**Background**

We make small automation components and sell them through dealers to builders of assembly machines. Our range needs a pneumatic angular gripper of 20 mm bore, with two jaws that swing open and shut. Customers fit their own fingers, and dealers' workshops renew the seals.

**Goals**

- At 5 bar, each jaw closes with 0.85 N m and opens with no less, so that parts can be held from outside or inside.
- It carries 0.58 kg, held 30 mm from the pivots with a grip force of ten times the weight.
- Both jaws swing 20° in step, in 0.02 s, and reach at least 4° inward past parallel.
- At rest on its end stop, each jaw bears 100 N along its length, and 2.2 N m in the opening direction or sideways.
- Switches bought separately can sense the jaws' position.
- Seals can be changed with ordinary workshop tools.

**Constraints**

- Volume: 2,000 a year.
- Works cost: at most €75.
- Size: at most 60 mm across with the jaws open, 30 mm thick and 80 mm tall.
- Mass: at most 220 g.
- Air: dry and filtered, 1.5 to 7 bar, from the customer's valve through M5 fittings.
- Surroundings: indoor machines, -5 to +60 °C.
- Fingers: they take the jaw in a 12 mm slot, with two M4 screws 10 mm apart, the first 4 mm from the jaw's tip.
- Switches: 4 mm cylinder type.
- Existing brackets use M5 screws:
  - one narrow side: 15 mm apart, 18.5 mm above the base
  - rear: 35 mm apart, 25 mm above the base
  - base: on one diagonal of 35 × 16 mm
- Brackets also locate on 3 mm dowels: in the rear, 35 mm apart and 13 mm up; in the base, on the other diagonal.

# The design

## What the jaws must deliver

Ten times the weight of 0.58 kg is 57 N. Two jaws at 0.85 N m give 2 × 850 / 30 = 57 N at a 30 mm arm, so the two targets agree.

A 20 mm piston has 314 mm², which is 157 N at 5 bar. The side with the rod is weaker and sets the lever.

The 2.2 N m at rest is the hardest steady load on the linkage, well above what the air gives.

## Turning one push into two equal swings

| Choice | Option | Result |
|---|---|---|
| Return | Spring closes | A spring as strong as the closing air, 132 N, leaves 157 - 132 = 25 N to open: 0.19 N m a jaw. Fails. |
| | **Air both ways** | Strong in both directions. Chosen. |
| Linkage | Rack on the rod, toothed jaws | Needs a pitch radius of at least 850 / 66 = 12.9 mm. It fits, but teeth must be cut on three parts. Too dear. |
| | Two links | Two more parts, and two joints with play for each jaw. |
| | **One cross pin in two forks** | One sliding joint for each jaw, and the jaws stay in step. Chosen. |
| Body | Plain bar | Both switch grooves must be milled in every body. |
| | **Extruded section** | The grooves come with the bar. Chosen. |

The pin rises midway between the pivots, 15 mm from each. At 13 mm, with 10 N allowed for seal drag, closing gives (132 - 10) / 2 × 13 = 793 N mm, which is too little. At 15 mm it gives 915 N mm. The swing from -5° to +15° then needs 15 × (tan 5° + tan 15°) = 5.3 mm of stroke. I give it 5.9 mm. At 5.4 mm the spare would be only 0.07 mm, and some grippers would fall short: the stop faces' bands can take 0.27 mm, the play in forks and pivots 0.12 mm and the coatings 0.06 mm, together 0.45 mm.

The jaws open to 16.9° with this stroke. There the arms keep 0.33 mm of room over the shoulders of the rod's 11.35 mm long tongue. With a tongue 0.2 mm shorter they would keep only 0.13 mm.

## Rod, bore and stops

The rod takes area from the closing side. A 10 mm rod would leave 118 N, and (118 - 10) / 2 × 15 = 810 N mm fails. The 7.96 mm shank leaves 132 N and still has 2 mm of wall round its M4 thread.

The shank runs in an 8 mm long guide in the body, with the U-cup in a groove near its lower end. With 0.04 mm of play it can tilt the piston's skirt by about 0.08 mm. The skirt has 0.15 mm of radial room, so only the seal touches the bore.

The piston stops on the cap when closed and on the bore's end when open. A boss 15 mm across and 0.7 mm high on each face leaves air room at both ends.

The stack makes the height: 6.5 mm to the cap's inner face, 11.1 mm of piston, 5.9 mm of stroke, 8 mm of guide and an 18.5 mm slot add up to 50 mm.

## One jaw shape for both sides

Each jaw is a lever, 7 × 12 mm at the finger. Its arm is 4 mm thick and lies at one side of the width. Turned half round, the same part makes the other jaw, and 3.985 mm remains between the arms for the rod's 3.7 mm tongue.

At 2.2 N m the pin presses each fork with 2200 / 15 = 147 N.

- **Fork prong, at the relief:** 147 × 3.2 / (4 × 3.0² / 6) = 78 MPa.
- **Pin at the tongue:** 147 × 2.25 / 6.28 = 53 MPa.
- **Line contact, 3.6 mm long:** 0.418 × √(147 × 210,000 / (3.6 × 2)) = 870 MPa. This calls for a hardened fork and pin.
- **Pivot:** with 100 N pushing along the jaw as well, √((147 + 100)² + 73²) = 258 N. On 4.5 × 11.4 mm that is 5.0 MPa, so a greased plain bore is enough and no rolling bearings are bought.
- **Spindle under the sideways moment:** 1100 / 8.8 = 125 MPa, even if the slot's sides take nothing.

The jaws would rub on the aluminium cheeks, so a 0.15 mm stainless plate lines each one. The slot is 12.45 mm wide, which leaves 0.165 mm of side play.

## Air in, signals out

The wall behind the bore is only 3 mm, too thin for a 5 mm deep port. Both M5 ports therefore go in the narrow side that has no bracket threads, one on each side of the switch groove. Passages of 1.5 mm lead inward. At 0.295 m/s the closing side needs 264 × 0.295 / 1.77 = 44 m/s in its passage, far below the speed of sound.

A ring magnet in the piston works the switches through the aluminium. It lies 8.3 mm from the groove's floor. The gripper holds no wiring: switch leads leave along the grooves, and the two hoses go through a check valve, packed with the gripper, to the customer's valve.

## Pieces and how they are made

At 2,000 a year an extrusion die pays, but moulds or castings that still need all the bores machined do not.

| Piece | Material | Process and what it asks |
|---|---|---|
| Body, 1 | aluminium 6061-T6 | sawn from the extrusion, bored, milled, hard anodised; constant outer section |
| Jaw, 2 | steel C45 | milled from flat bar, hardened, ground, blackened; run-out at the fork's root |
| Jaw spindle, 2 | steel C45 | turned, hardened, ground; relief under the head |
| Guide plate, 2 | stainless spring steel 301 | laser-cut, one bend |
| Piston rod, 1 | stainless steel 303 | turned, milled, shank ground |
| Piston halves, 2 | aluminium 6061-T6 | turned in two chuckings, anodised |
| Sealing cap, 1 | aluminium 6061-T6 | turned, anodised |

Bought parts are the 4 × 11.8 mm needle roller used as the drive pin, the magnet, the M4 × 10 piston screw, four M3 set screws, a 22 mm circlip and four nitrile seals. A double piloted check valve is bought too, and packed with each gripper.

## Built from the top, the base and the sides

1. Fold the U-cup into its groove and stand the guide plates in the slot.
2. Press the pin into the rod's tongue and lower the rod from above. Its 10 mm head cannot pass the guide.
3. Push the piston stack in from the base. Hold the tongue and tighten the piston screw.
4. Fit the cap and the circlip.
5. Slide each jaw in from its side. The open fork takes the pin. Push the spindle in from the rear and tighten its two set screws.

For service, the air trapped on both sides of the piston is let out first, by the check valve's hand releases. An M3 screw in the cap's hub draws the cap out once the circlip is off. To renew the U-cup, the jaws come off, the piston is unscrewed and the rod leaves upward.

## Check against the brief

| Target | Verdict |
|---|---|
| 0.85 N m closing | To be tested: 0.99 N m before friction, an estimated 0.89 after seals, pivots and forks. |
| Opening no weaker | Met by calculation: (157 - 10) / 2 × 15 = 1.10 N m after seal drag |
| 0.58 kg | To be tested: an estimated 59 N of grip after friction, against the 57 N needed for normal moves. Hard acceleration halves the payload. |
| 20° swing, in step | Met by calculation: 22.0° at nominal sizes, and still 20.4° when bands, coatings and play take 0.45 mm of the stroke |
| 4° past parallel | 5.1° at nominal sizes, not yet shown at the worst ones. The pin then lies 1.35 mm below the pivots, and 4° needs 1.05 mm. Bands, play and coatings must be summed against the 0.30 mm between; if they take more, the cap must be thinner. |
| 0.02 s | To be tested with valve, check valve and throttles |
| 100 N and 2.2 N m | Bending stresses are low; to be tested |
| Switches | Grooves fit; switching point to be tested |
| Seal change | Met: circlip pliers, hex keys, a thin punch for the spindles, pliers for the tongue and an M3 screw |
| 60 × 30 × 80 mm | Met: 55.4 × 26 × 72.2 mm at the worst jaw angles |
| 220 g | Met, 193 g |
| 1.5 to 7 bar, -5 to +60 °C | To be tested: leaks at 7 bar, free cycling at 1.5 bar through the check valve |
| M5, M4, dowels, 12 mm finger slot | Met; the jaw is 11.985 mm wide. Air fittings must seal within 7.8 mm across, because the switch groove lies beside the ports. |
| €75 | Not costed: parts, check valve and assembly must be priced and summed before release. Served by the extruded body, one jaw shape, plain pivots and the bought pin. The check valve packed with the gripper counts against it. |

With the hoses alone, the grip would be lost when the air is vented, and a falling part can hurt someone. A double piloted check valve therefore comes in the box with each gripper, and the instructions require it in the hoses, close to the ports, where it traps the air for either grip. It adds cost, and has a hand release for each side, to empty the cylinder before service. How long the grip lasts against leaks is to be tested.

These weak spots stay open:
- The slot has no dust seal. Customers must be asked whether dust or chips reach it; if so, it needs a cover.
- There is no cushion, so exhaust throttles must soften the stops. A hard stop is estimated at 3.0 kN, or 3000 / 64 = 47 MPa on the solid ring outside the U-cup's groove. The same blow on the cap presses the shoulder of the circlip's groove, 23 mm across in a 22 mm bore, with at least 3000 / 35 = 86 MPa. Both are to be tested. If the jaws bring the whole blow, each fork takes 1500 N: 78 × 1500 / 147 = 796 MPa in its prong, and 53 × 1500 / 147 = 541 MPa in the pin. On opening, the piston screw also takes up to 3000 / 8.78 = 342 MPa on top of its preload. The finger inertia and speed that these parts can bear must be worked out, and the throttles set to suit.

design.py (build123d, millimetres) builds the pieces and their assembly, and ends with product, the parts list, where each made piece names the folder of its shop programs. Its other words: bodies: what moves as one, the first standing still; joins: how the copies of a body hold; joints: a tree, each at 0 in the pose drawn; flexible: thin and springy; stops: copies that meet at the end of a range; loops: pins that close a linkage; order: each copy with the way it comes from, and how far; show: about six seconds of the product at work; along: threaded on before the wire is fixed; yearly: how many are made in a year; spec: the ratings, loads, sizes and flows of such a product; drives: what moves each axis; tools: tool points with their payload; tolerances: datums, sizes and fits that matter, by piece.

FILE: design.py
"""Double-acting pneumatic angular gripper, 20 mm bore.

Air under the piston lifts the rod and opens the jaws; air on the rod side closes them.
One pin, pressed into the rod's tongue, runs in the forks of both jaws and keeps them in step.
"""

import math

from build123d import *


# ISO 261 coarse threads
M3, M4, M5 = 3, 4, 5
PITCH = {M3: 0.5, M4: 0.7, M5: 0.8}
DRILL_POINT = 140  # floor of blind holes
THREAD_CHAMFER = {M3: 0.2, M4: 0.3, M5: 0.3}
TAP_ROOM = 1.5  # core hole under a blind thread
LEAD_IN = 0.3
EDGE_BREAK = 0.2
FIT_PLAY = 0.04  # in running and locating fits

# Jaws
PIVOT_X = 15
PIVOT_Z = 39.5
JAW_LEAN = 10.5
FINGER_SEAT_W = 12  # the user's finger takes the jaw in a slot of this width
JAW_W_BAND = 0.03
JAW_W = FINGER_SEAT_W - JAW_W_BAND / 2
JAW_T = 7
JAW_L = 32.5
JAW_HEEL = 6
HEEL_R = 1
JAW_CHAMFER = 0.3
FINGER_HOLE_TIP = 4  # two ISO M4 threads take the user's finger
FINGER_HOLE_PITCH = 10
FINGER_HOLES = [JAW_L - FINGER_HOLE_TIP - k * FINGER_HOLE_PITCH for k in range(2)]
HUB_L = 8.2
THROAT_R = 3  # between finger and arm
ARM_L = 19
ARM_TOP = 5
ARM_BOTTOM = 5  # clears the shoulders of the rod's tongue
ARM_T = 4
ARM_CHAMFER = 1.5
ARM_ROOT_R = 0.5
FORK_ROOT = 13.5
FORK_RELIEF_D = 4.5  # run-out for the ground flanks
FORK_LEAD = 0.5  # onto the pin, and past the tongue

# Spindles
PIVOT_D = 4.5
SPINDLE_D = PIVOT_D - 0.03
SPINDLE_CHAMFER = 0.5
SPINDLE_CENTRE_D = 1
SPINDLE_HEAD_D = 6  # stops the spindle flush with the front face
SPINDLE_HEAD_H = 1
NECK_D = 4  # takes the front set screw's point
NECK_W = 2.6
NECK_RAMP = 0.4  # lets the neck pass the guide plates
RELIEF_W = 1  # run-out of the grinding wheel under a head
RELIEF_DEPTH = 0.15

# Guide plates, two angles that stand on the slot's floor
PLATE_T = 0.15
PLATE_BEND_R = 4 * PLATE_T
PLATE_H = 13
PLATE_END = 3.4  # beyond each spindle
PLATE_END_H = 4
PLATE_TAPER = 8
PLATE_R = 1
PLATE_HOLE_D = 4.9
PLATE_ROD_HOLE_D = 8.7  # the rod keeps each plate in reach of the spindles' chamfers, and runs clear once they are in
PLATE_GAP = 1  # between the two feet, so that each plate lies flat on its own cheek
SIDE_PLAY = 0.15

# Drive pin
PIN_D = 4  # DIN 5402 needle roller
PIN_L = 11.8
PIN_HOLE_D = PIN_D - 0.02  # press fit
FORK_W = PIN_D + FIT_PLAY

# Body, outside
BODY_W = 45
BODY_T = 26
BODY_H = 50
BODY_CORNER_R = 0.5
SLOT_W = FINGER_SEAT_W + 2 * PLATE_T + SIDE_PLAY
SLOT_FLOOR = 31.5
SENSOR_GROOVE_W = 4.2  # for 4 mm cylinder switches
SENSOR_GROOVE_DEPTH = 4.7
SENSOR_GROOVE_R = 1
SET_SCREW_Y = 9.5
SET_SCREW_L = 4
MOUNT_DEPTH = 8  # M5 mounting threads on three sides
SIDE_MOUNT_PITCH = 15
SIDE_MOUNT_Z = 18.5
MOUNT_PITCH_X = 35  # rear face and base
REAR_MOUNT_Z = 25
BASE_MOUNT_PITCH_Y = 16
DOWEL_D = 3  # ISO 8734 pins locate the gripper by its base or its rear face
DOWEL_CORE_D = DOWEL_D - 0.2
DOWEL_DEPTH = 3.5
REAM_ROOM = 0.5
REAR_DOWEL_Z = 13
HEAD_SEAT_D = SPINDLE_HEAD_D + 0.5
HEAD_SEAT_DEPTH = 1.2  # keeps the spindles' heads under the rear mounting face
PORT_DEPTH = 5  # M5 x 0.8 air ports in the right side
PORT_PITCH = 13
OPEN_PORT_Z = 8
CLOSE_PORT_Z = 25
PASSAGE_D = 1.5
RISER_D = 2  # joins the closing port's passage to the bore's end
RISER_X = 5.5

# Body, cylinder
BORE_D = 20
BORE_END = 23.5  # gives the stroke room for the stops' bands, the coatings and the jaws' play
BORE_LEAD_D = 21  # cone that eases the piston seal in past the lower passage
BORE_LEAD_END = 10
CAP_BORE_D = 22
CAP_BORE_LEAD = 0.8
SEAL_LEAD_ANGLE = 25
CAP_PLAY = 0.2
CLIP_Z = 1.5
CLIP_GROOVE_D = 23  # DIN 472 groove for a 22 bore
CLIP_GROOVE_W = 1.2  # the standard's 1.1 to 1.24 once coated
CLIP_GROOVE_LEAD = 0.6  # eases the cap's O-ring past the groove's unloaded edge
GUIDE_D = 8  # hard anodised; the rod bears on a land of 1.5 under the U-cup and one of 3 over it
CUP_GROOVE_Z = 25.2
CUP_GROOVE_D = 12
CUP_GROOVE_W = 3

# Circlip DIN 472, 22 x 1
CLIP_T = 1
CLIP_BACK = 2.5
CLIP_LUG = 4.2
CLIP_HOLE_D = 2
CLIP_GAP = 5.1

# Sealing cap
CAP_D = CAP_BORE_D - 0.06
CAP_T = 4
CAP_GROOVE_D = 19.6
CAP_GROOVE_W = 2
CAP_RING_D, CAP_RING_CORD = 19.5, 1.5
CAP_HUB_D = 8  # stands inside the circlip and short of the base
CAP_HUB_H = 2
PULLER_DEPTH = 3.5  # an M3 screw draws the cap out
PULLER_ROOM = 0.8

# Piston
PISTON_D = BORE_D - 0.3  # the skirt stays off the bore when the rod tilts in its guide
BOSS_D = 15  # the stops, on the cap and on the bore's end
BOSS_H = 0.7  # leaves the passages uncovered at both stops
LOWER_FLANGE_D = 19.4
LOWER_FLANGE_T = 1.2
MAGNET_OD, MAGNET_ID, MAGNET_T = 19, 13, 3
MAGNET_PLAY = 0.2
PILOT_D = 10
PILOT_L = 0.8
UPPER_H = 6
SEAL_GROOVE_Z = 1.4
SEAL_GROOVE_D = 14
SEAL_GROOVE_W = 2.6
SOCKET_DEPTH = 3.3
GASKET_D, GASKET_CORD = 7.5, 1
GASKET_GROOVE_Z = 0.9  # above the socket's floor
GASKET_GROOVE_D = 9.5
GASKET_GROOVE_W = 1.4
SCREW_L = 10
SCREW_HEAD_D, SCREW_HEAD_H, SCREW_KEY = 7, 4, 3  # ISO 4762 M4
SCREW_HOLE_D = 4.5
HEAD_BORE_D = 7.5
HEAD_BORE_DEPTH = 4.3

# Rod
ROD_D = GUIDE_D - FIT_PLAY
ROD_L = 28.6
ROD_LEAD = 0.6  # cone that enters the U-cup and the gasket
ROD_PIN_Z = 23.85
ROD_THREAD_DEPTH = 8
ROD_HEAD_D = 10
ROD_HEAD_L = 9.2
TONGUE_T = 3.7
TONGUE_L = 11.35  # its shoulders stay above the guide's upper land when the jaws are closed, and under the arms when they are open

# Sliding seals
SEAT_SQUEEZE = 0.2  # each stands this far into its groove's floor
LIP_SQUEEZE = 0.1  # and this far into the face that it runs on
PISTON_SEAL_W = 2.2
PISTON_SEAL_FOOT = 0.8
PISTON_SEAL_BEAD = 2
PISTON_SEAL_WAIST = 0.8
CUP_H = 2.6

# Places that follow from the sizes
SEAL_LEAD_SLOPE = math.tan(math.radians(SEAL_LEAD_ANGLE))
CAP_Z = CLIP_Z + CLIP_T
CAP_BORE_END = CAP_Z + CAP_T + CAP_PLAY
MAGNET_Z = BOSS_H + LOWER_FLANGE_T
MAGNET_HUB_D = MAGNET_ID - MAGNET_PLAY
UPPER_Z = MAGNET_Z + MAGNET_T + MAGNET_PLAY
LOWER_H = UPPER_Z + PILOT_L
PISTON_H = UPPER_Z + UPPER_H
ROD_Z = PISTON_H - SOCKET_DEPTH
ROD_HEAD_Z = ROD_L - ROD_HEAD_L
HEAD_SEAT_CHAMFER = LEAD_IN + HEAD_SEAT_DEPTH - (HEAD_SEAT_D - PIVOT_D) / 2  # on the same cone as the lead-in below it
SPINDLE_Y = BODY_T / 2 - HEAD_SEAT_DEPTH + SPINDLE_HEAD_H
SPINDLE_L = SPINDLE_Y + BODY_T / 2
NECK_Z = SPINDLE_Y + SET_SCREW_Y
PLATE_HOLE_Z = PIVOT_Z - SLOT_FLOOR
PLATE_FOOT_L = 2 * (PIVOT_X + PLATE_END - PLATE_TAPER)
PIN_Z = PIVOT_Z + PIVOT_X * math.tan(math.radians(JAW_LEAN))
PISTON_Z = PIN_Z - ROD_PIN_Z - ROD_Z
CLOSED = CAP_Z + CAP_T - PISTON_Z
OPEN = BORE_END - PISTON_H - PISTON_Z
SIDES = (-1, 1)
SIDE_MOUNTS = [(-BODY_W / 2, s * SIDE_MOUNT_PITCH / 2, SIDE_MOUNT_Z) for s in SIDES]
REAR_MOUNTS = [(s * MOUNT_PITCH_X / 2, BODY_T / 2, REAR_MOUNT_Z) for s in SIDES]
BASE_MOUNTS = [(s * MOUNT_PITCH_X / 2, -s * BASE_MOUNT_PITCH_Y / 2, 0) for s in SIDES]
REAR_DOWELS = [(x, y, REAR_DOWEL_Z) for x, y, _ in REAR_MOUNTS]
BASE_DOWELS = [(x, -y, z) for x, y, z in BASE_MOUNTS]
PORTS = [(BODY_W / 2, PORT_PITCH / 2, OPEN_PORT_Z), (BODY_W / 2, -PORT_PITCH / 2, CLOSE_PORT_Z)]
PASSAGE_DEPTH = BODY_W / 2 - RISER_X
RISER = (RISER_X, -PORT_PITCH / 2, BORE_END)
RISER_DEPTH = CLOSE_PORT_Z + RISER_D / 2 - BORE_END
SET_SCREW_DEPTH = BODY_W / 2 - PIVOT_X

ON_FLOOR = (Align.CENTER, Align.CENTER, Align.MIN)


def mouths(points, outward):
    """Hole positions on a face that looks along outward."""
    return Locations(*[Plane(origin=point, z_dir=outward).location for point in points])


def core_d(thread):
    return thread - PITCH[thread]


def point_length(d):
    return d / 2 / math.tan(math.radians(DRILL_POINT / 2))


def thread_hole(thread, depth):
    CounterSinkHole(thread / 2, thread / 2 + THREAD_CHAMFER[thread], depth, counter_sink_angle=90)


def drilled_hole(d, depth):
    """A blind hole that ends in the drill's point."""
    Hole(d / 2, depth)
    with Locations((0, 0, -depth)):
        Cone(0, d / 2, point_length(d), align=(Align.CENTER, Align.CENTER, Align.MAX), mode=Mode.SUBTRACT)


def blind_thread(thread, depth, room=TAP_ROOM):
    """A chamfered thread, with its core hole below it."""
    thread_hole(thread, depth)
    drilled_hole(core_d(thread), depth + room)


def rims(part, d, *heights):
    """The circular edges of diameter d about z at these heights."""
    return [e for e in part.edges().filter_by(GeomType.CIRCLE)
            if abs(e.radius - d / 2) < 1e-4 and any(abs(e.arc_center.Z - z) < 1e-4 for z in heights)]


def ring_groove(inner_d, outer_d, z, width):
    with BuildSketch(Plane.XY.offset(z)) as ring:
        Circle(outer_d / 2)
        Circle(inner_d / 2, mode=Mode.SUBTRACT)
    extrude(ring.sketch, amount=width, mode=Mode.SUBTRACT)


def body_section():
    """The extruded section, with a sensor groove in each narrow side."""
    with BuildSketch() as section:
        Rectangle(BODY_W, BODY_T)
        with Locations(*[(s * BODY_W / 2, 0) for s in SIDES]):
            RectangleRounded(2 * SENSOR_GROOVE_DEPTH, SENSOR_GROOVE_W, SENSOR_GROOVE_R, mode=Mode.SUBTRACT)
        by_x = section.vertices().group_by(Axis.X)
        fillet(by_x[0] + by_x[-1], BODY_CORNER_R)
    return section.sketch


def bore_profile():
    """Radius and height along the cylinder, from the base to the rod guide."""
    flare = CAP_BORE_LEAD * SEAL_LEAD_SLOPE
    return [(CAP_BORE_D / 2 + flare, 0), (CAP_BORE_D / 2, CAP_BORE_LEAD), (CAP_BORE_D / 2, CAP_BORE_END),
            (BORE_LEAD_D / 2, CAP_BORE_END), (BORE_D / 2, BORE_LEAD_END), (BORE_D / 2, BORE_END),
            (GUIDE_D / 2 + EDGE_BREAK, BORE_END), (GUIDE_D / 2, BORE_END + EDGE_BREAK)]


def make_body():
    with BuildPart() as body:
        extrude(body_section(), amount=BODY_H)
        with Locations((0, 0, SLOT_FLOOR)):
            Box(BODY_W, SLOT_W, BODY_H, align=ON_FLOOR, mode=Mode.SUBTRACT)
        chamfer(body.edges().group_by(Axis.Z)[-1], EDGE_BREAK)

        # cylinder, rod guide, and the grooves for circlip and U-cup
        with BuildSketch(Plane.XZ):
            Polygon((0, 0), *bore_profile(), (0, BORE_END + EDGE_BREAK), align=None)
        revolve(axis=Axis.Z, mode=Mode.SUBTRACT)
        with Locations((0, 0, SLOT_FLOOR)):
            CounterSinkHole(GUIDE_D / 2, GUIDE_D / 2 + LEAD_IN, SLOT_FLOOR - BORE_END, counter_sink_angle=90)
        with Locations((0, 0, CLIP_Z)):
            Cylinder(CLIP_GROOVE_D / 2, CLIP_GROOVE_W, align=ON_FLOOR, mode=Mode.SUBTRACT)
        with Locations((0, 0, CLIP_Z + CLIP_GROOVE_W)):
            Cone(CAP_BORE_D / 2 + CLIP_GROOVE_LEAD * SEAL_LEAD_SLOPE, CAP_BORE_D / 2, CLIP_GROOVE_LEAD, align=ON_FLOOR, mode=Mode.SUBTRACT)
        with Locations((0, 0, CUP_GROOVE_Z)):
            Cylinder(CUP_GROOVE_D / 2, CUP_GROOVE_W, align=ON_FLOOR, mode=Mode.SUBTRACT)

        # spindle seats through both cheeks, entered from the rear, and their set screws
        with mouths([(s * PIVOT_X, BODY_T / 2, PIVOT_Z) for s in SIDES], (0, 1, 0)):
            CounterSinkHole(HEAD_SEAT_D / 2, HEAD_SEAT_D / 2 + HEAD_SEAT_CHAMFER, HEAD_SEAT_DEPTH, counter_sink_angle=90)
            with Locations((0, 0, -HEAD_SEAT_DEPTH)):
                CounterSinkHole(PIVOT_D / 2, PIVOT_D / 2 + LEAD_IN, BODY_T, counter_sink_angle=90)
        with mouths([(s * PIVOT_X, -BODY_T / 2, PIVOT_Z) for s in SIDES], (0, -1, 0)):
            CounterSinkHole(PIVOT_D / 2, PIVOT_D / 2 + EDGE_BREAK, BODY_T, counter_sink_angle=90)
        for side in SIDES:
            with mouths([(side * BODY_W / 2, s * SET_SCREW_Y, PIVOT_Z) for s in SIDES], (side, 0, 0)):
                thread_hole(M3, SET_SCREW_DEPTH)

        # mounting threads and dowel holes
        for points, outward in ((SIDE_MOUNTS, (-1, 0, 0)), (REAR_MOUNTS, (0, 1, 0)), (BASE_MOUNTS, (0, 0, -1))):
            with mouths(points, outward):
                blind_thread(M5, MOUNT_DEPTH)
        for points, outward in ((REAR_DOWELS, (0, 1, 0)), (BASE_DOWELS, (0, 0, -1))):
            with mouths(points, outward):
                CounterSinkHole(DOWEL_D / 2, DOWEL_D / 2 + LEAD_IN, DOWEL_DEPTH, counter_sink_angle=90)
                drilled_hole(DOWEL_CORE_D, DOWEL_DEPTH + REAM_ROOM)

        # air ports and their passages into the two chambers
        with mouths(PORTS, (1, 0, 0)):
            blind_thread(M5, PORT_DEPTH)
            drilled_hole(PASSAGE_D, PASSAGE_DEPTH)
        with mouths([RISER], (0, 0, -1)):
            drilled_hole(RISER_D, RISER_DEPTH)
    return body.part


def jaw_outline():
    """The lever seen along its pivot: finger up, arm toward +x."""
    half = JAW_T / 2
    with BuildSketch() as outline:
        Polygon((-half, -JAW_HEEL), (half, -JAW_HEEL), (HUB_L + ARM_ROOT_R, -ARM_BOTTOM), (ARM_L, -ARM_BOTTOM),
                (ARM_L, ARM_TOP), (half, ARM_TOP), (half, JAW_L), (-half, JAW_L), align=None)
        fillet(outline.vertices().sort_by_distance((half, ARM_TOP))[0], THROAT_R)
        fillet(outline.vertices().sort_by_distance((-half, -JAW_HEEL))[0], HEEL_R)
        chamfer(outline.vertices().group_by(Axis.X)[-1], ARM_CHAMFER)
        chamfer(outline.vertices().group_by(Axis.Y)[-1], JAW_CHAMFER)
    return outline.sketch


def make_jaw():
    front = Plane.XZ.offset(JAW_W / 2)
    with BuildPart() as jaw:
        extrude(front * jaw_outline(), amount=-JAW_W)

        # the arm keeps a third of the width, so that it passes the rod and the other arm
        with BuildSketch():
            with Locations((HUB_L, ARM_T - JAW_W / 2)):
                RectangleRounded(ARM_L, JAW_W, ARM_ROOT_R, align=(Align.MIN, Align.MIN))
        extrude(amount=JAW_L, both=True, mode=Mode.SUBTRACT)
        by_y = jaw.edges().group_by(Axis.Y)
        chamfer(by_y[0] + by_y[-1], JAW_CHAMFER)
        with BuildSketch():
            with Locations((ARM_L, ARM_T - JAW_W / 2)):
                RegularPolygon(FORK_LEAD, 4)
        extrude(amount=JAW_L, both=True, mode=Mode.SUBTRACT)

        # fork for the drive pin
        with BuildSketch(front):
            with Locations((FORK_ROOT, 0)):
                Circle(FORK_RELIEF_D / 2)
                Rectangle(ARM_L - FORK_ROOT, FORK_W, align=(Align.MIN, Align.CENTER))
            with Locations((ARM_L, 0)):
                RegularPolygon(FORK_W / 2 + FORK_LEAD, 4)
        extrude(amount=-ARM_T, mode=Mode.SUBTRACT)

        # pivot bore and finger threads, chamfered from both sides
        for side in SIDES:
            with mouths([(0, side * JAW_W / 2, 0)], (0, side, 0)):
                CounterSinkHole(PIVOT_D / 2, PIVOT_D / 2 + LEAD_IN, JAW_W / 2, counter_sink_angle=90)
            with mouths([(side * JAW_T / 2, 0, z) for z in FINGER_HOLES], (side, 0, 0)):
                thread_hole(M4, JAW_T / 2)
    return jaw.part


def make_jaw_spindle():
    """Head on z = 0."""
    with BuildPart() as spindle:
        Cylinder(SPINDLE_D / 2, SPINDLE_L, align=ON_FLOOR)
        Cylinder(SPINDLE_HEAD_D / 2, SPINDLE_HEAD_H, align=ON_FLOOR)
        chamfer(rims(spindle, SPINDLE_D, SPINDLE_L), SPINDLE_CHAMFER)
        chamfer(rims(spindle, SPINDLE_HEAD_D, 0), EDGE_BREAK)
        ring_groove(SPINDLE_D - 2 * RELIEF_DEPTH, PIVOT_D, SPINDLE_HEAD_H, RELIEF_W)
        with BuildSketch(Plane.XZ):
            with Locations((0, NECK_Z)):
                Polygon((NECK_D / 2, NECK_W / 2), (NECK_D / 2, -NECK_W / 2),
                        (PIVOT_D / 2, -NECK_W / 2 - NECK_RAMP), (PIVOT_D / 2, NECK_W / 2 + NECK_RAMP), align=None)
        revolve(axis=Axis.Z, mode=Mode.SUBTRACT)
        with Locations((0, 0, SPINDLE_L)):
            Cone(0, SPINDLE_CENTRE_D / 2, SPINDLE_CENTRE_D / 2, align=(Align.CENTER, Align.CENTER, Align.MAX), mode=Mode.SUBTRACT)
    return spindle.part


def plate_side():
    """A guide plate seen along the spindles, from the slot's floor up."""
    foot, end = PLATE_FOOT_L / 2, PIVOT_X + PLATE_END
    low, top = PLATE_HOLE_Z - PLATE_H / 2, PLATE_HOLE_Z + PLATE_H / 2
    with BuildSketch() as side:
        Polygon((0, 0), (foot, 0), (foot, low), (end, PLATE_HOLE_Z - PLATE_END_H / 2), (end, PLATE_HOLE_Z + PLATE_END_H / 2), (foot, top), (0, top), align=None)
        mirror(about=Plane.YZ)
        fillet(side.vertices().filter_by_position(Axis.Y, low, top), PLATE_R)
        with Locations(*[(s * PIVOT_X, PLATE_HOLE_Z) for s in SIDES]):
            Circle(PLATE_HOLE_D / 2, mode=Mode.SUBTRACT)
    return side.sketch


def make_guide_plate():
    """Lines one cheek against the jaws' side thrust; its foot reaches half round the rod."""
    with BuildPart() as plate:
        with BuildSketch(Plane.YZ):
            RectangleRounded(SLOT_W, BODY_H, PLATE_BEND_R + PLATE_T, align=(Align.CENTER, Align.MIN))
            offset(amount=-PLATE_T, mode=Mode.SUBTRACT)
        extrude(amount=BODY_W / 2, both=True)
        extrude(Plane.XZ.offset(-PLATE_GAP / 2) * plate_side(), amount=-SLOT_W, mode=Mode.INTERSECT)
        Hole(PLATE_ROD_HOLE_D / 2)
    return plate.part


def make_piston_rod():
    with BuildPart() as rod:
        with BuildSketch(Plane.XZ):
            Polygon((0, 0), (ROD_D / 2 - ROD_LEAD * SEAL_LEAD_SLOPE, 0), (ROD_D / 2, ROD_LEAD), (ROD_D / 2, ROD_HEAD_Z),
                    (ROD_HEAD_D / 2, ROD_HEAD_Z), (ROD_HEAD_D / 2, ROD_L), (0, ROD_L), align=None)
        revolve(axis=Axis.Z)
        chamfer(rims(rod, ROD_HEAD_D, ROD_L), LEAD_IN)
        ring_groove(ROD_D - 2 * RELIEF_DEPTH, GUIDE_D, ROD_HEAD_Z - RELIEF_W, RELIEF_W)
        with mouths([(0, 0, 0)], (0, 0, -1)):
            blind_thread(M4, ROD_THREAD_DEPTH)
        with Locations(*[(0, s * (TONGUE_T + ROD_HEAD_D) / 2, ROD_L - TONGUE_L) for s in SIDES]):
            Box(ROD_HEAD_D, ROD_HEAD_D, TONGUE_L, align=ON_FLOOR, mode=Mode.SUBTRACT)
        with mouths([(0, TONGUE_T / 2, ROD_PIN_Z)], (0, 1, 0)):
            CounterSinkHole(PIN_HOLE_D / 2, PIN_HOLE_D / 2 + LEAD_IN, TONGUE_T, counter_sink_angle=90)
    return rod.part


def make_upper_piston_half():
    crown, seat = UPPER_H - BOSS_H, UPPER_H - SOCKET_DEPTH
    with BuildPart() as half:
        Cylinder(PISTON_D / 2, crown, align=ON_FLOOR)
        Cylinder(BOSS_D / 2, UPPER_H, align=ON_FLOOR)
        ring_groove(SEAL_GROOVE_D, BORE_D, SEAL_GROOVE_Z, SEAL_GROOVE_W)
        with Locations((0, 0, UPPER_H)):
            CounterBoreHole(SCREW_HOLE_D / 2, GUIDE_D / 2, SOCKET_DEPTH)
        with Locations((0, 0, seat + GASKET_GROOVE_Z)):
            Cylinder(GASKET_GROOVE_D / 2, GASKET_GROOVE_W, align=ON_FLOOR, mode=Mode.SUBTRACT)
        Hole(PILOT_D / 2, PILOT_L)
        chamfer(rims(half, PISTON_D, 0, crown) + rims(half, GUIDE_D, UPPER_H), LEAD_IN)
    return half.part


def make_lower_piston_half():
    with BuildPart() as half:
        Cylinder(BOSS_D / 2, BOSS_H, align=ON_FLOOR)
        with Locations((0, 0, BOSS_H)):
            Cylinder(LOWER_FLANGE_D / 2, LOWER_FLANGE_T, align=ON_FLOOR)
        with Locations((0, 0, MAGNET_Z)):
            Cylinder(MAGNET_HUB_D / 2, MAGNET_T, align=ON_FLOOR)
        Cylinder((PILOT_D - FIT_PLAY) / 2, LOWER_H, align=ON_FLOOR)
        with mouths([(0, 0, 0)], (0, 0, -1)):
            CounterBoreHole(SCREW_HOLE_D / 2, HEAD_BORE_D / 2, HEAD_BORE_DEPTH)
        chamfer(rims(half, LOWER_FLANGE_D, BOSS_H) + rims(half, MAGNET_HUB_D, MAGNET_Z + MAGNET_T)
                + rims(half, PILOT_D - FIT_PLAY, LOWER_H) + rims(half, HEAD_BORE_D, 0), LEAD_IN)
    return half.part


def make_sealing_cap():
    """The face that bears on the circlip lies on z = 0."""
    with BuildPart() as cap:
        Cylinder(CAP_D / 2, CAP_T, align=ON_FLOOR)
        ring_groove(CAP_GROOVE_D, CAP_BORE_D, (CAP_T - CAP_GROOVE_W) / 2, CAP_GROOVE_W)
        with Locations((0, 0, -CAP_HUB_H)):
            Cylinder(CAP_HUB_D / 2, CAP_HUB_H, align=ON_FLOOR)
        chamfer(rims(cap, CAP_D, CAP_T) + rims(cap, CAP_HUB_D, -CAP_HUB_H), LEAD_IN)
        with mouths([(0, 0, -CAP_HUB_H)], (0, 0, -1)):
            blind_thread(M3, PULLER_DEPTH, PULLER_ROOM)
    return cap.part


def make_drive_pin():
    with BuildPart() as pin:
        Cylinder(PIN_D / 2, PIN_L)
        chamfer(pin.edges().filter_by(GeomType.CIRCLE), LEAD_IN)
    return pin.part


def make_magnet():
    with BuildPart() as magnet:
        Cylinder(MAGNET_OD / 2, MAGNET_T, align=ON_FLOOR)
        Hole(MAGNET_ID / 2)
        chamfer(magnet.edges().filter_by(GeomType.CIRCLE), EDGE_BREAK)
    return magnet.part


def make_o_ring(bore, cord):
    with BuildPart() as ring:
        Torus((bore + cord) / 2, cord / 2)
    return ring.part


def make_piston_seal():
    """A foot in the groove and a round bead on the bore; the waist between them keeps the pressure on the bore light."""
    foot = SEAL_GROOVE_D / 2 - SEAT_SQUEEZE + PISTON_SEAL_FOOT / 2
    bead = BORE_D / 2 + LIP_SQUEEZE - PISTON_SEAL_BEAD / 2
    with BuildPart() as seal:
        with BuildSketch(Plane.XZ):
            with Locations((foot, 0)):
                SlotOverall(PISTON_SEAL_W, PISTON_SEAL_FOOT, rotation=90)
                Rectangle(bead - foot, PISTON_SEAL_WAIST, align=(Align.MIN, Align.CENTER))
            with Locations((bead, 0)):
                Circle(PISTON_SEAL_BEAD / 2)
        revolve(axis=Axis.Z)
    return seal.part


def make_u_cup():
    """Heel on z = 0, lips toward -z and the pressure."""
    middle, half = (ROD_D + CUP_GROOVE_D) / 4, (CUP_GROOVE_D - ROD_D) / 4

    def lip(squeeze):
        return [(0.95 * half, 0), (0.95 * half, -0.3 * CUP_H), (half + squeeze, -0.85 * CUP_H), (0.9 * half, -CUP_H), (0.5 * half, -CUP_H), (0.15 * half, -0.5 * CUP_H)]

    with BuildPart() as cup:
        with BuildSketch(Plane.XZ):
            Polygon(*[(middle - r, z) for r, z in lip(LIP_SQUEEZE)], *[(middle + r, z) for r, z in reversed(lip(SEAT_SQUEEZE))], align=None)
        revolve(axis=Axis.Z)
    return cup.part


def make_circlip():
    outer = CLIP_GROOVE_D / 2
    reach, across = outer - CLIP_LUG + CLIP_HOLE_D, CLIP_GAP / 2 + CLIP_HOLE_D
    turn = math.asin(across / reach)
    with BuildPart() as ring:
        with BuildSketch() as flat:
            Circle(outer + CLIP_BACK)
            with Locations((0, -0.2 * CLIP_BACK)):
                Circle(outer - 0.8 * CLIP_BACK, mode=Mode.SUBTRACT)  # off centre: the ring thins toward its lugs
            with Locations(Location((0, 0, 0), (0, 0, math.degrees(turn)))):
                with Locations((-CLIP_GAP / 4, -outer)):
                    Rectangle(2 * CLIP_HOLE_D + CLIP_GAP / 2, 2 * CLIP_LUG)
            mirror(about=Plane.YZ)
            Circle(outer, mode=Mode.INTERSECT)
            Rectangle(CLIP_GAP, 2 * outer, align=(Align.CENTER, Align.MAX), mode=Mode.SUBTRACT)
            fillet(flat.vertices(), 0.2 * CLIP_BACK)
            with Locations(*[(side * across, -reach * math.cos(turn)) for side in SIDES]):
                Circle(CLIP_HOLE_D / 2, mode=Mode.SUBTRACT)  # for the pliers
        extrude(amount=CLIP_T)
    return ring.part


def make_piston_screw():
    with BuildPart() as screw:
        Cylinder(SCREW_HEAD_D / 2, SCREW_HEAD_H, align=ON_FLOOR)
        Cylinder(M4 / 2, SCREW_L, align=(Align.CENTER, Align.CENTER, Align.MAX))
        chamfer(rims(screw, M4, -SCREW_L) + rims(screw, SCREW_HEAD_D, SCREW_HEAD_H), 0.1 * M4)
        with BuildSketch(Plane.XY.offset(SCREW_HEAD_H)):
            RegularPolygon(SCREW_KEY / 2, 6, major_radius=False)
        extrude(amount=-0.55 * SCREW_HEAD_H, mode=Mode.SUBTRACT)
    return screw.part


def make_set_screw():
    with BuildPart() as screw:
        Cylinder(M3 / 2, SET_SCREW_L, align=(Align.CENTER, Align.CENTER, Align.MAX))
        chamfer(rims(screw, M3, -SET_SCREW_L), 0.12 * M3)
        with BuildSketch():
            RegularPolygon(M3 / 4, 6, major_radius=False)
        extrude(amount=-0.4 * SET_SCREW_L, mode=Mode.SUBTRACT)
    return screw.part


LEFT_JAW = Location((-PIVOT_X, 0, PIVOT_Z), (0, -JAW_LEAN, 0))
HALF_TURN = Rot(0, 0, 180)

if __name__ == "__main__":
    jaw, spindle, set_screw, guide_plate = make_jaw(), make_jaw_spindle(), make_set_screw(), make_guide_plate()
    set_screws = [(PIVOT_X + d / 2 + SET_SCREW_L, y) for d, y in ((NECK_D, -SET_SCREW_Y), (SPINDLE_D, SET_SCREW_Y))]
    assembly = Compound(children=[
        Location((0, 0, 0)) * make_body(),  # Body-1
        LEFT_JAW * jaw,  # Jaw-1
        HALF_TURN * LEFT_JAW * jaw,  # Jaw-2
        *[Location((s * PIVOT_X, SPINDLE_Y, PIVOT_Z), (90, 0, 0)) * spindle for s in SIDES],  # Jaw spindle
        *[Location((s * x, y, PIVOT_Z), (0, s * 90, 0)) * set_screw for s in SIDES for x, y in set_screws],  # Set screw with thread lock
        Location((0, 0, SLOT_FLOOR)) * guide_plate,  # Guide plate-1
        HALF_TURN * Location((0, 0, SLOT_FLOOR)) * guide_plate,  # Guide plate-2
        Location((0, 0, PISTON_Z + ROD_Z)) * make_piston_rod(),  # Piston rod-1
        Location((0, 0, PIN_Z), (90, 0, 0)) * make_drive_pin(),  # Drive pin-1
        Location((0, 0, PISTON_Z + UPPER_Z)) * make_upper_piston_half(),  # Upper piston half-1
        Location((0, 0, PISTON_Z)) * make_lower_piston_half(),  # Lower piston half-1
        Location((0, 0, PISTON_Z + MAGNET_Z)) * make_magnet(),  # Magnet-1
        Location((0, 0, PISTON_Z + UPPER_Z + SEAL_GROOVE_Z + SEAL_GROOVE_W / 2)) * make_piston_seal(),  # Piston seal-1
        Location((0, 0, PISTON_Z + ROD_Z + GASKET_GROOVE_Z + GASKET_GROOVE_W / 2)) * make_o_ring(GASKET_D, GASKET_CORD),  # Rod gasket-1
        Location((0, 0, PISTON_Z + HEAD_BORE_DEPTH), (180, 0, 0)) * make_piston_screw(),  # Piston screw with thread lock-1
        Location((0, 0, CUP_GROOVE_Z + CUP_GROOVE_W)) * make_u_cup(),  # U-cup rod seal-1
        Location((0, 0, CAP_Z)) * make_sealing_cap(),  # Sealing cap-1
        Location((0, 0, CAP_Z + CAP_T / 2)) * make_o_ring(CAP_RING_D, CAP_RING_CORD),  # Cap O-ring-1
        Location((0, 0, CLIP_Z)) * make_circlip(),  # Circlip-1
    ])

# Ratings
RATED_BAR, HIGHEST_BAR = 5, 7
CLOSING_SECONDS = 0.02
GRIP_ARM = 30
JAW_SWING = 20
JAW_TORQUE = 850  # N mm, each jaw, closing
JAW_PULL, JAW_MOMENT = 100, 2200  # N and N mm that each jaw bears at rest
PISTON_AREA = math.pi / 4 * BORE_D ** 2
OPENING_FORCE = round(PISTON_AREA * RATED_BAR / 10)
CLOSING_FORCE = round((PISTON_AREA - math.pi / 4 * ROD_D ** 2) * RATED_BAR / 10)
STROKE = OPEN - CLOSED


def lean_change(lift):
    """Degrees by which a jaw opens when the piston rises by lift."""
    return math.degrees(math.atan((PIN_Z + lift - PIVOT_Z) / PIVOT_X)) - JAW_LEAN


def on_jaw(side, x, z):
    """A point of the left (-1) or right (1) jaw."""
    point = (LEFT_JAW * Pos(x, 0, z)).position
    return [-side * point.X, 0, point.Z]


def fork_way(side, length=1):
    """Along the fork of that jaw, away from the rod."""
    return [side * length * math.cos(math.radians(JAW_LEAN)), 0, -length * math.sin(math.radians(JAW_LEAN))]


JAWS = {-1: ("left jaw", "Jaw-1"), 1: ("right jaw", "Jaw-2")}
UP, DOWN, REAR = [0, 0, 1], [0, 0, -1], [0, 1, 0]

product = {
    "name": "Pneumatic angular gripper, 20 mm bore",
    "yearly": 2000,
    "pieces": {
        "Body": {"folder": "body", "material": "aluminium 6061-T6", "finish": "anodised aluminium"},
        "Jaw": {"folder": "jaw", "material": "steel C45", "finish": "blackened steel"},
        "Jaw spindle": {"folder": "jaw_spindle", "material": "steel C45", "finish": "ground steel"},
        "Guide plate": {"folder": "guide_plate", "material": "stainless spring steel 301", "finish": "stainless steel"},
        "Piston rod": {"folder": "piston_rod", "material": "stainless steel 303", "finish": "stainless steel"},
        "Upper piston half": {"folder": "upper_piston_half", "material": "aluminium 6061-T6", "finish": "anodised aluminium"},
        "Lower piston half": {"folder": "lower_piston_half", "material": "aluminium 6061-T6", "finish": "anodised aluminium"},
        "Sealing cap": {"folder": "sealing_cap", "material": "aluminium 6061-T6", "finish": "anodised aluminium"},
        "Drive pin": {"bought": "needle roller DIN 5402 4 x 11.8, hardened and ground", "material": "bearing steel 100Cr6", "finish": "ground steel", "grams": 1.2},
        "Magnet": {"bought": "ring magnet 19 x 13 x 3, bonded neodymium, magnetised along", "material": "bonded neodymium magnet", "finish": "dark grey", "grams": 2.7},
        "Piston seal": {"bought": "pneumatic piston seal 20 x 14 x 2.2, double-acting, low-friction section, NBR 70", "material": "rubber NBR", "finish": "black rubber", "grams": 0.4},
        "U-cup rod seal": {"bought": "pneumatic rod seal 8 x 12 x 2.6, U-cup, NBR 70", "material": "rubber NBR", "finish": "black rubber", "grams": 0.2},
        "Cap O-ring": {"bought": "ORING 19.5x1.5", "material": "rubber NBR"},
        "Rod gasket": {"bought": "ORING 7.5x1", "material": "rubber NBR"},
        "Circlip": {"bought": "bore circlip DIN 472 22 x 1, groove 23 x 1.1", "material": "spring steel", "finish": "blackened spring steel", "grams": 1.0, "flexible": True},
        "Piston screw with thread lock": {"bought": "ISO4762 M4x10", "material": "stainless steel 304", "finish": "stainless steel"},
        "Set screw with thread lock": {"bought": "ISO4026 M3x4", "material": "alloy steel 42CrMo4", "finish": "blackened steel"},
    },
    "bodies": {
        "body": ["Body-1"],
        "piston": ["Piston rod-1", "Drive pin-1", "Upper piston half-1", "Lower piston half-1", "Magnet-1", "Piston seal-1",
                   "Rod gasket-1", "Piston screw with thread lock-1"],
        **{name: [copy] for name, copy in JAWS.values()},
    },
    "joins": [["Drive pin-1", "Piston rod-1", "press"]],
    "joints": [
        {"name": "stroke", "type": "slide", "on": "body", "moves": "piston", "at": [0, 0, BORE_END], "axis": UP, "range": [CLOSED, OPEN]},
        *[{"name": f"{name} swing", "type": "hinge", "on": "body", "moves": name, "at": [side * PIVOT_X, 0, PIVOT_Z], "axis": [0, side, 0],
           "range": [lean_change(CLOSED), lean_change(OPEN)]} for side, (name, _) in JAWS.items()],
    ],
    "loops": [{"between": [name, "piston"], "type": "slot", "at": [0, side * (JAW_W - ARM_T) / 2, PIN_Z], "axis": REAR, "along": fork_way(side)}
              for side, (name, _) in JAWS.items()],
    "stops": [
        {"joint": "stroke", "at": CLOSED, "between": ["Lower piston half-1", "Sealing cap-1"]},
        {"joint": "stroke", "at": OPEN, "between": ["Upper piston half-1", "Body-1"]},
    ],
    # Supply: air at 1.5 to 7 bar from an outside 5/2 valve, to the two M5 ports; the gripper holds no wiring.
    # A double piloted check valve with hand releases, packed with the gripper, sits in the hoses and keeps the grip when the air is vented.
    # The piston's magnet works optional cylinder switches in the side grooves.
    # There is no cushion: exhaust throttles at the valve set the speed to suit the fingers' inertia.
    # Rated (5 bar) and peak (7 bar) are the opening stroke's; the rod side closes with 132 and 185 N
    "drives": [{"joint": "stroke", "by": ["Body-1", "Upper piston half-1"], "rated": OPENING_FORCE,
                "peak": round(PISTON_AREA * HIGHEST_BAR / 10), "speed": round(STROKE / CLOSING_SECONDS)}],
    "tools": [{"on": "Jaw-1", "at": on_jaw(-1, JAW_T / 2, GRIP_ARM), "payload_kg": 0.58}],
    # Sizes hold before coating; the fits leave room for it.
    "tolerances": {
        "Body": {"general": "ISO 2768-mK", "datums": [[PIVOT_X, 0, 0], [BORE_D / 2, 0, SIDE_MOUNT_Z], [0, BODY_T / 2, REAR_DOWEL_Z]], "features": [
            {"at": [BORE_D / 2, 0, SIDE_MOUNT_Z], "size": "H8", "ra": 0.4},
            {"at": [0, BOSS_D / 2, BORE_END], "place": 0.05},
            {"at": [GUIDE_D / 2, 0, CUP_GROOVE_Z + CUP_GROOVE_W + 1], "size": "H7", "position": 0.03, "ra": 0.8},
            {"at": [CUP_GROOVE_D / 2, 0, CUP_GROOVE_Z + CUP_GROOVE_W / 2], "size": "H9", "ra": 1.6},
            {"at": [CAP_BORE_D / 2, 0, CAP_Z + CAP_T / 2], "size": "H8", "ra": 0.8},
            {"at": [(CAP_BORE_D + BORE_LEAD_D) / 4, 0, CAP_BORE_END], "place": 0.05},
            {"at": [CLIP_GROOVE_D / 2, 0, CLIP_Z + CLIP_GROOVE_W / 2], "size": "H12"},
            *[{"at": [CLIP_GROOVE_D / 2 - 0.1, 0, z], "place": 0.03} for z in (CLIP_Z, CLIP_Z + CLIP_GROOVE_W)],
            *[{"at": [s * PIVOT_X, SET_SCREW_Y, PIVOT_Z + PIVOT_D / 2], "size": "H7", "position": 0.05} for s in SIDES],
            *[{"at": [0, s * SLOT_W / 2, PIVOT_Z], "place": 0.02} for s in SIDES],
            {"at": [PLATE_FOOT_L / 2, 0, SLOT_FLOOR], "place": 0.05},
            *[{"at": [x, y, DOWEL_DEPTH / 2], "size": "H7", "position": 0.03} for x, y, _ in BASE_DOWELS],
            *[{"at": [x, y - DOWEL_DEPTH / 2, z], "size": "H7", "position": 0.03} for x, y, z in REAR_DOWELS],
        ]},
        "Jaw": {"general": "ISO 2768-mK", "datums": [[0, -JAW_W / 2, ARM_TOP], [PIVOT_D / 2, 0, 0]], "features": [
            {"at": [PIVOT_D / 2, 0, 0], "size": "H7", "ra": 0.4},
            {"at": [0, JAW_W / 2, ARM_TOP], "place": JAW_W_BAND / 2},
            {"at": [HUB_L + 2, ARM_T - JAW_W / 2, 0], "place": 0.05},
            *[{"at": [PIVOT_X + 1, (ARM_T - JAW_W) / 2, s * FORK_W / 2], "place": 0.01, "ra": 0.4} for s in SIDES],
        ]},
        "Jaw spindle": {"general": "ISO 2768-mK", "features": [{"at": [SPINDLE_D / 2, 0, SPINDLE_L / 2], "size": "h6", "ra": 0.4}]},
        "Guide plate": {"general": "ISO 2768-mK", "datums": [[PLATE_FOOT_L / 2 - 1, SLOT_W / 4, 0]], "features": [
            {"at": [s * PIVOT_X, (SLOT_W - PLATE_T) / 2, PLATE_HOLE_Z + PLATE_HOLE_D / 2], "size": "H12", "position": 0.25} for s in SIDES
        ]},
        "Piston rod": {"general": "ISO 2768-mK", "datums": [[(ROD_D + M4) / 4, 0, 0], [ROD_D / 2, 0, ROD_THREAD_DEPTH]], "features": [
            {"at": [ROD_D / 2, 0, ROD_THREAD_DEPTH], "size": "h6", "ra": 0.2},
            {"at": [PIN_HOLE_D / 2, 0, ROD_PIN_Z], "size": "H7", "position": 0.1},
            *[{"at": [0, s * TONGUE_T / 2, ROD_HEAD_Z], "place": 0.03} for s in SIDES],
            *[{"at": [0, s * (TONGUE_T + ROD_D) / 4, ROD_L - TONGUE_L], "place": 0.05} for s in SIDES],
        ]},
        "Upper piston half": {"general": "ISO 2768-mK", "datums": [[(GUIDE_D + SCREW_HOLE_D) / 4, 0, UPPER_H - SOCKET_DEPTH], [GUIDE_D / 2, 0, UPPER_H - 2 * LEAD_IN]], "features": [
            {"at": [GUIDE_D / 2, 0, UPPER_H - 2 * LEAD_IN], "size": "H7"},
            {"at": [PISTON_D / 2, 0, SEAL_GROOVE_Z / 2], "size": "h9", "position": 0.02},
            {"at": [SEAL_GROOVE_D / 2, 0, SEAL_GROOVE_Z + SEAL_GROOVE_W / 2], "size": "h9", "ra": 1.6},
            {"at": [GASKET_GROOVE_D / 2, 0, UPPER_H - SOCKET_DEPTH + GASKET_GROOVE_Z + GASKET_GROOVE_W / 2], "size": "H9", "ra": 1.6},
            {"at": [PILOT_D / 2, 0, PILOT_L / 2], "size": "H8", "position": 0.05},
            *[{"at": [x, 0, z], "place": 0.05} for x, z in ((BOSS_D / 2 - 1, UPPER_H), (PILOT_D / 2 - 1, PILOT_L), (BOSS_D / 2, 0))],
        ]},
        "Lower piston half": {"general": "ISO 2768-mK", "datums": [[PILOT_D / 2 - 1, 0, LOWER_H], [(PILOT_D - FIT_PLAY) / 2, 0, UPPER_Z]], "features": [
            {"at": [(PILOT_D - FIT_PLAY) / 2, 0, UPPER_Z], "size": "h8"},
            {"at": [MAGNET_HUB_D / 2, 0, MAGNET_Z + MAGNET_T / 2], "size": "h10"},
            {"at": [LOWER_FLANGE_D / 2, 0, MAGNET_Z - LEAD_IN], "size": "h10"},
            *[{"at": [BOSS_D / 2 - 0.5, 0, z], "place": 0.05} for z in (0, MAGNET_Z)],
        ]},
        "Sealing cap": {"general": "ISO 2768-mK", "datums": [[CAP_GROOVE_D / 2, 0, 0], [CAP_D / 2, 0, LEAD_IN]], "features": [
            {"at": [CAP_D / 2, 0, LEAD_IN], "size": "h8"},
            {"at": [CAP_GROOVE_D / 2, 0, CAP_T / 2], "size": "h9", "ra": 0.8},
            {"at": [BOSS_D / 2, 0, CAP_T], "place": 0.04},
        ]},
    },
    # The drive pin is pressed down to the anvil of a nest, which centres it in the tongue within 0.1.
    # The rod is held by its tongue while the piston screw is tightened. The cylinder is then whole, and carries the pin for the jaws.
    "order": [
        {"put": ["Body-1"]},
        {"put": ["U-cup rod seal-1"], "from": UP, "travel": 30},
        {"put": ["Guide plate-1", "Guide plate-2"], "from": UP, "travel": 20},
        {"group": "rod", "steps": [{"put": ["Piston rod-1"]}, {"put": ["Drive pin-1"], "from": REAR, "travel": 15}]},
        {"put": ["@rod"], "from": UP, "travel": 35},
        {"group": "piston", "steps": [
            {"put": ["Upper piston half-1"]},
            {"put": ["Piston seal-1"], "from": UP, "travel": 10},
            {"put": ["Rod gasket-1"], "from": UP, "travel": 10},
            {"put": ["Magnet-1"], "from": DOWN, "travel": 10},
            {"put": ["Lower piston half-1"], "from": DOWN, "travel": 10},
        ]},
        {"put": ["@piston"], "from": DOWN, "travel": 30},
        {"put": ["Piston screw with thread lock-1"], "from": DOWN, "travel": 30},
        {"group": "cap", "steps": [{"put": ["Sealing cap-1"]}, {"put": ["Cap O-ring-1"], "from": UP, "travel": 10}]},
        {"put": ["@cap"], "from": DOWN, "travel": 12},
        {"put": ["Circlip-1"], "from": DOWN, "travel": 8},
        *[step for n, (side, (_, copy)) in enumerate(JAWS.items(), 1) for step in (
            {"put": [copy], "path": [fork_way(side, 6), [side * 25, 0, 0]]},
            {"put": [f"Jaw spindle-{n}"], "from": REAR, "travel": 30},
            {"put": [f"Set screw with thread lock-{k}" for k in (2 * n - 1, 2 * n)], "from": [side, 0, 0], "travel": 10},
        )],
    ],
    "show": [
        {"move": {"stroke": OPEN}, "seconds": 0.6},
        {"move": {"stroke": CLOSED}, "seconds": 1.2},
        {"move": {"stroke": OPEN}, "seconds": 1.2},
        {"move": {"stroke": CLOSED}, "seconds": 0.6},
        {"move": {"stroke": OPEN}, "seconds": 0.6},
        {"move": {"stroke": CLOSED}, "seconds": 0.6},
        {"move": {"stroke": 0}, "seconds": 1.2},
    ],
    "spec": {
        "grams": 193,
        "size": [None, BODY_T, PIVOT_Z + JAW_L],
        "celsius": [-5, 60],
        "mates": [["Body-1", "M5"], ["Jaw-1", "M4"], ["Jaw-2", "M4"]],
        # Both jaws give this torque at once, from the one closing force.
        "work": [{"drive": "stroke", "by": "fluid", "out": f"{name} swing", "travel": JAW_SWING, "newtons": JAW_TORQUE, "rated": CLOSING_FORCE}
                 for name, _ in JAWS.values()],
        "loads": [
            {"in": "Body-1", "bar": HIGHEST_BAR},
            *[{"on": copy, "newtons": JAW_PULL, "way": UP, "at": on_jaw(side, 0, FINGER_HOLES[0])} for side, (_, copy) in JAWS.items()],
            *[{"on": copy, "newtons": round(JAW_MOMENT / GRIP_ARM), "way": way, "at": on_jaw(side, JAW_T / 2, GRIP_ARM)}
              for side, (_, copy) in JAWS.items() for way in (fork_way(side), REAR)],
        ],
        "flows": [{"of": "air", "bar": HIGHEST_BAR, "in": [x - 1, y, z], "out": [(BOSS_D + BORE_D) / 4, 0, min(z, BORE_END - 1)], "bore": PASSAGE_D} for x, y, z in PORTS],
    },
}
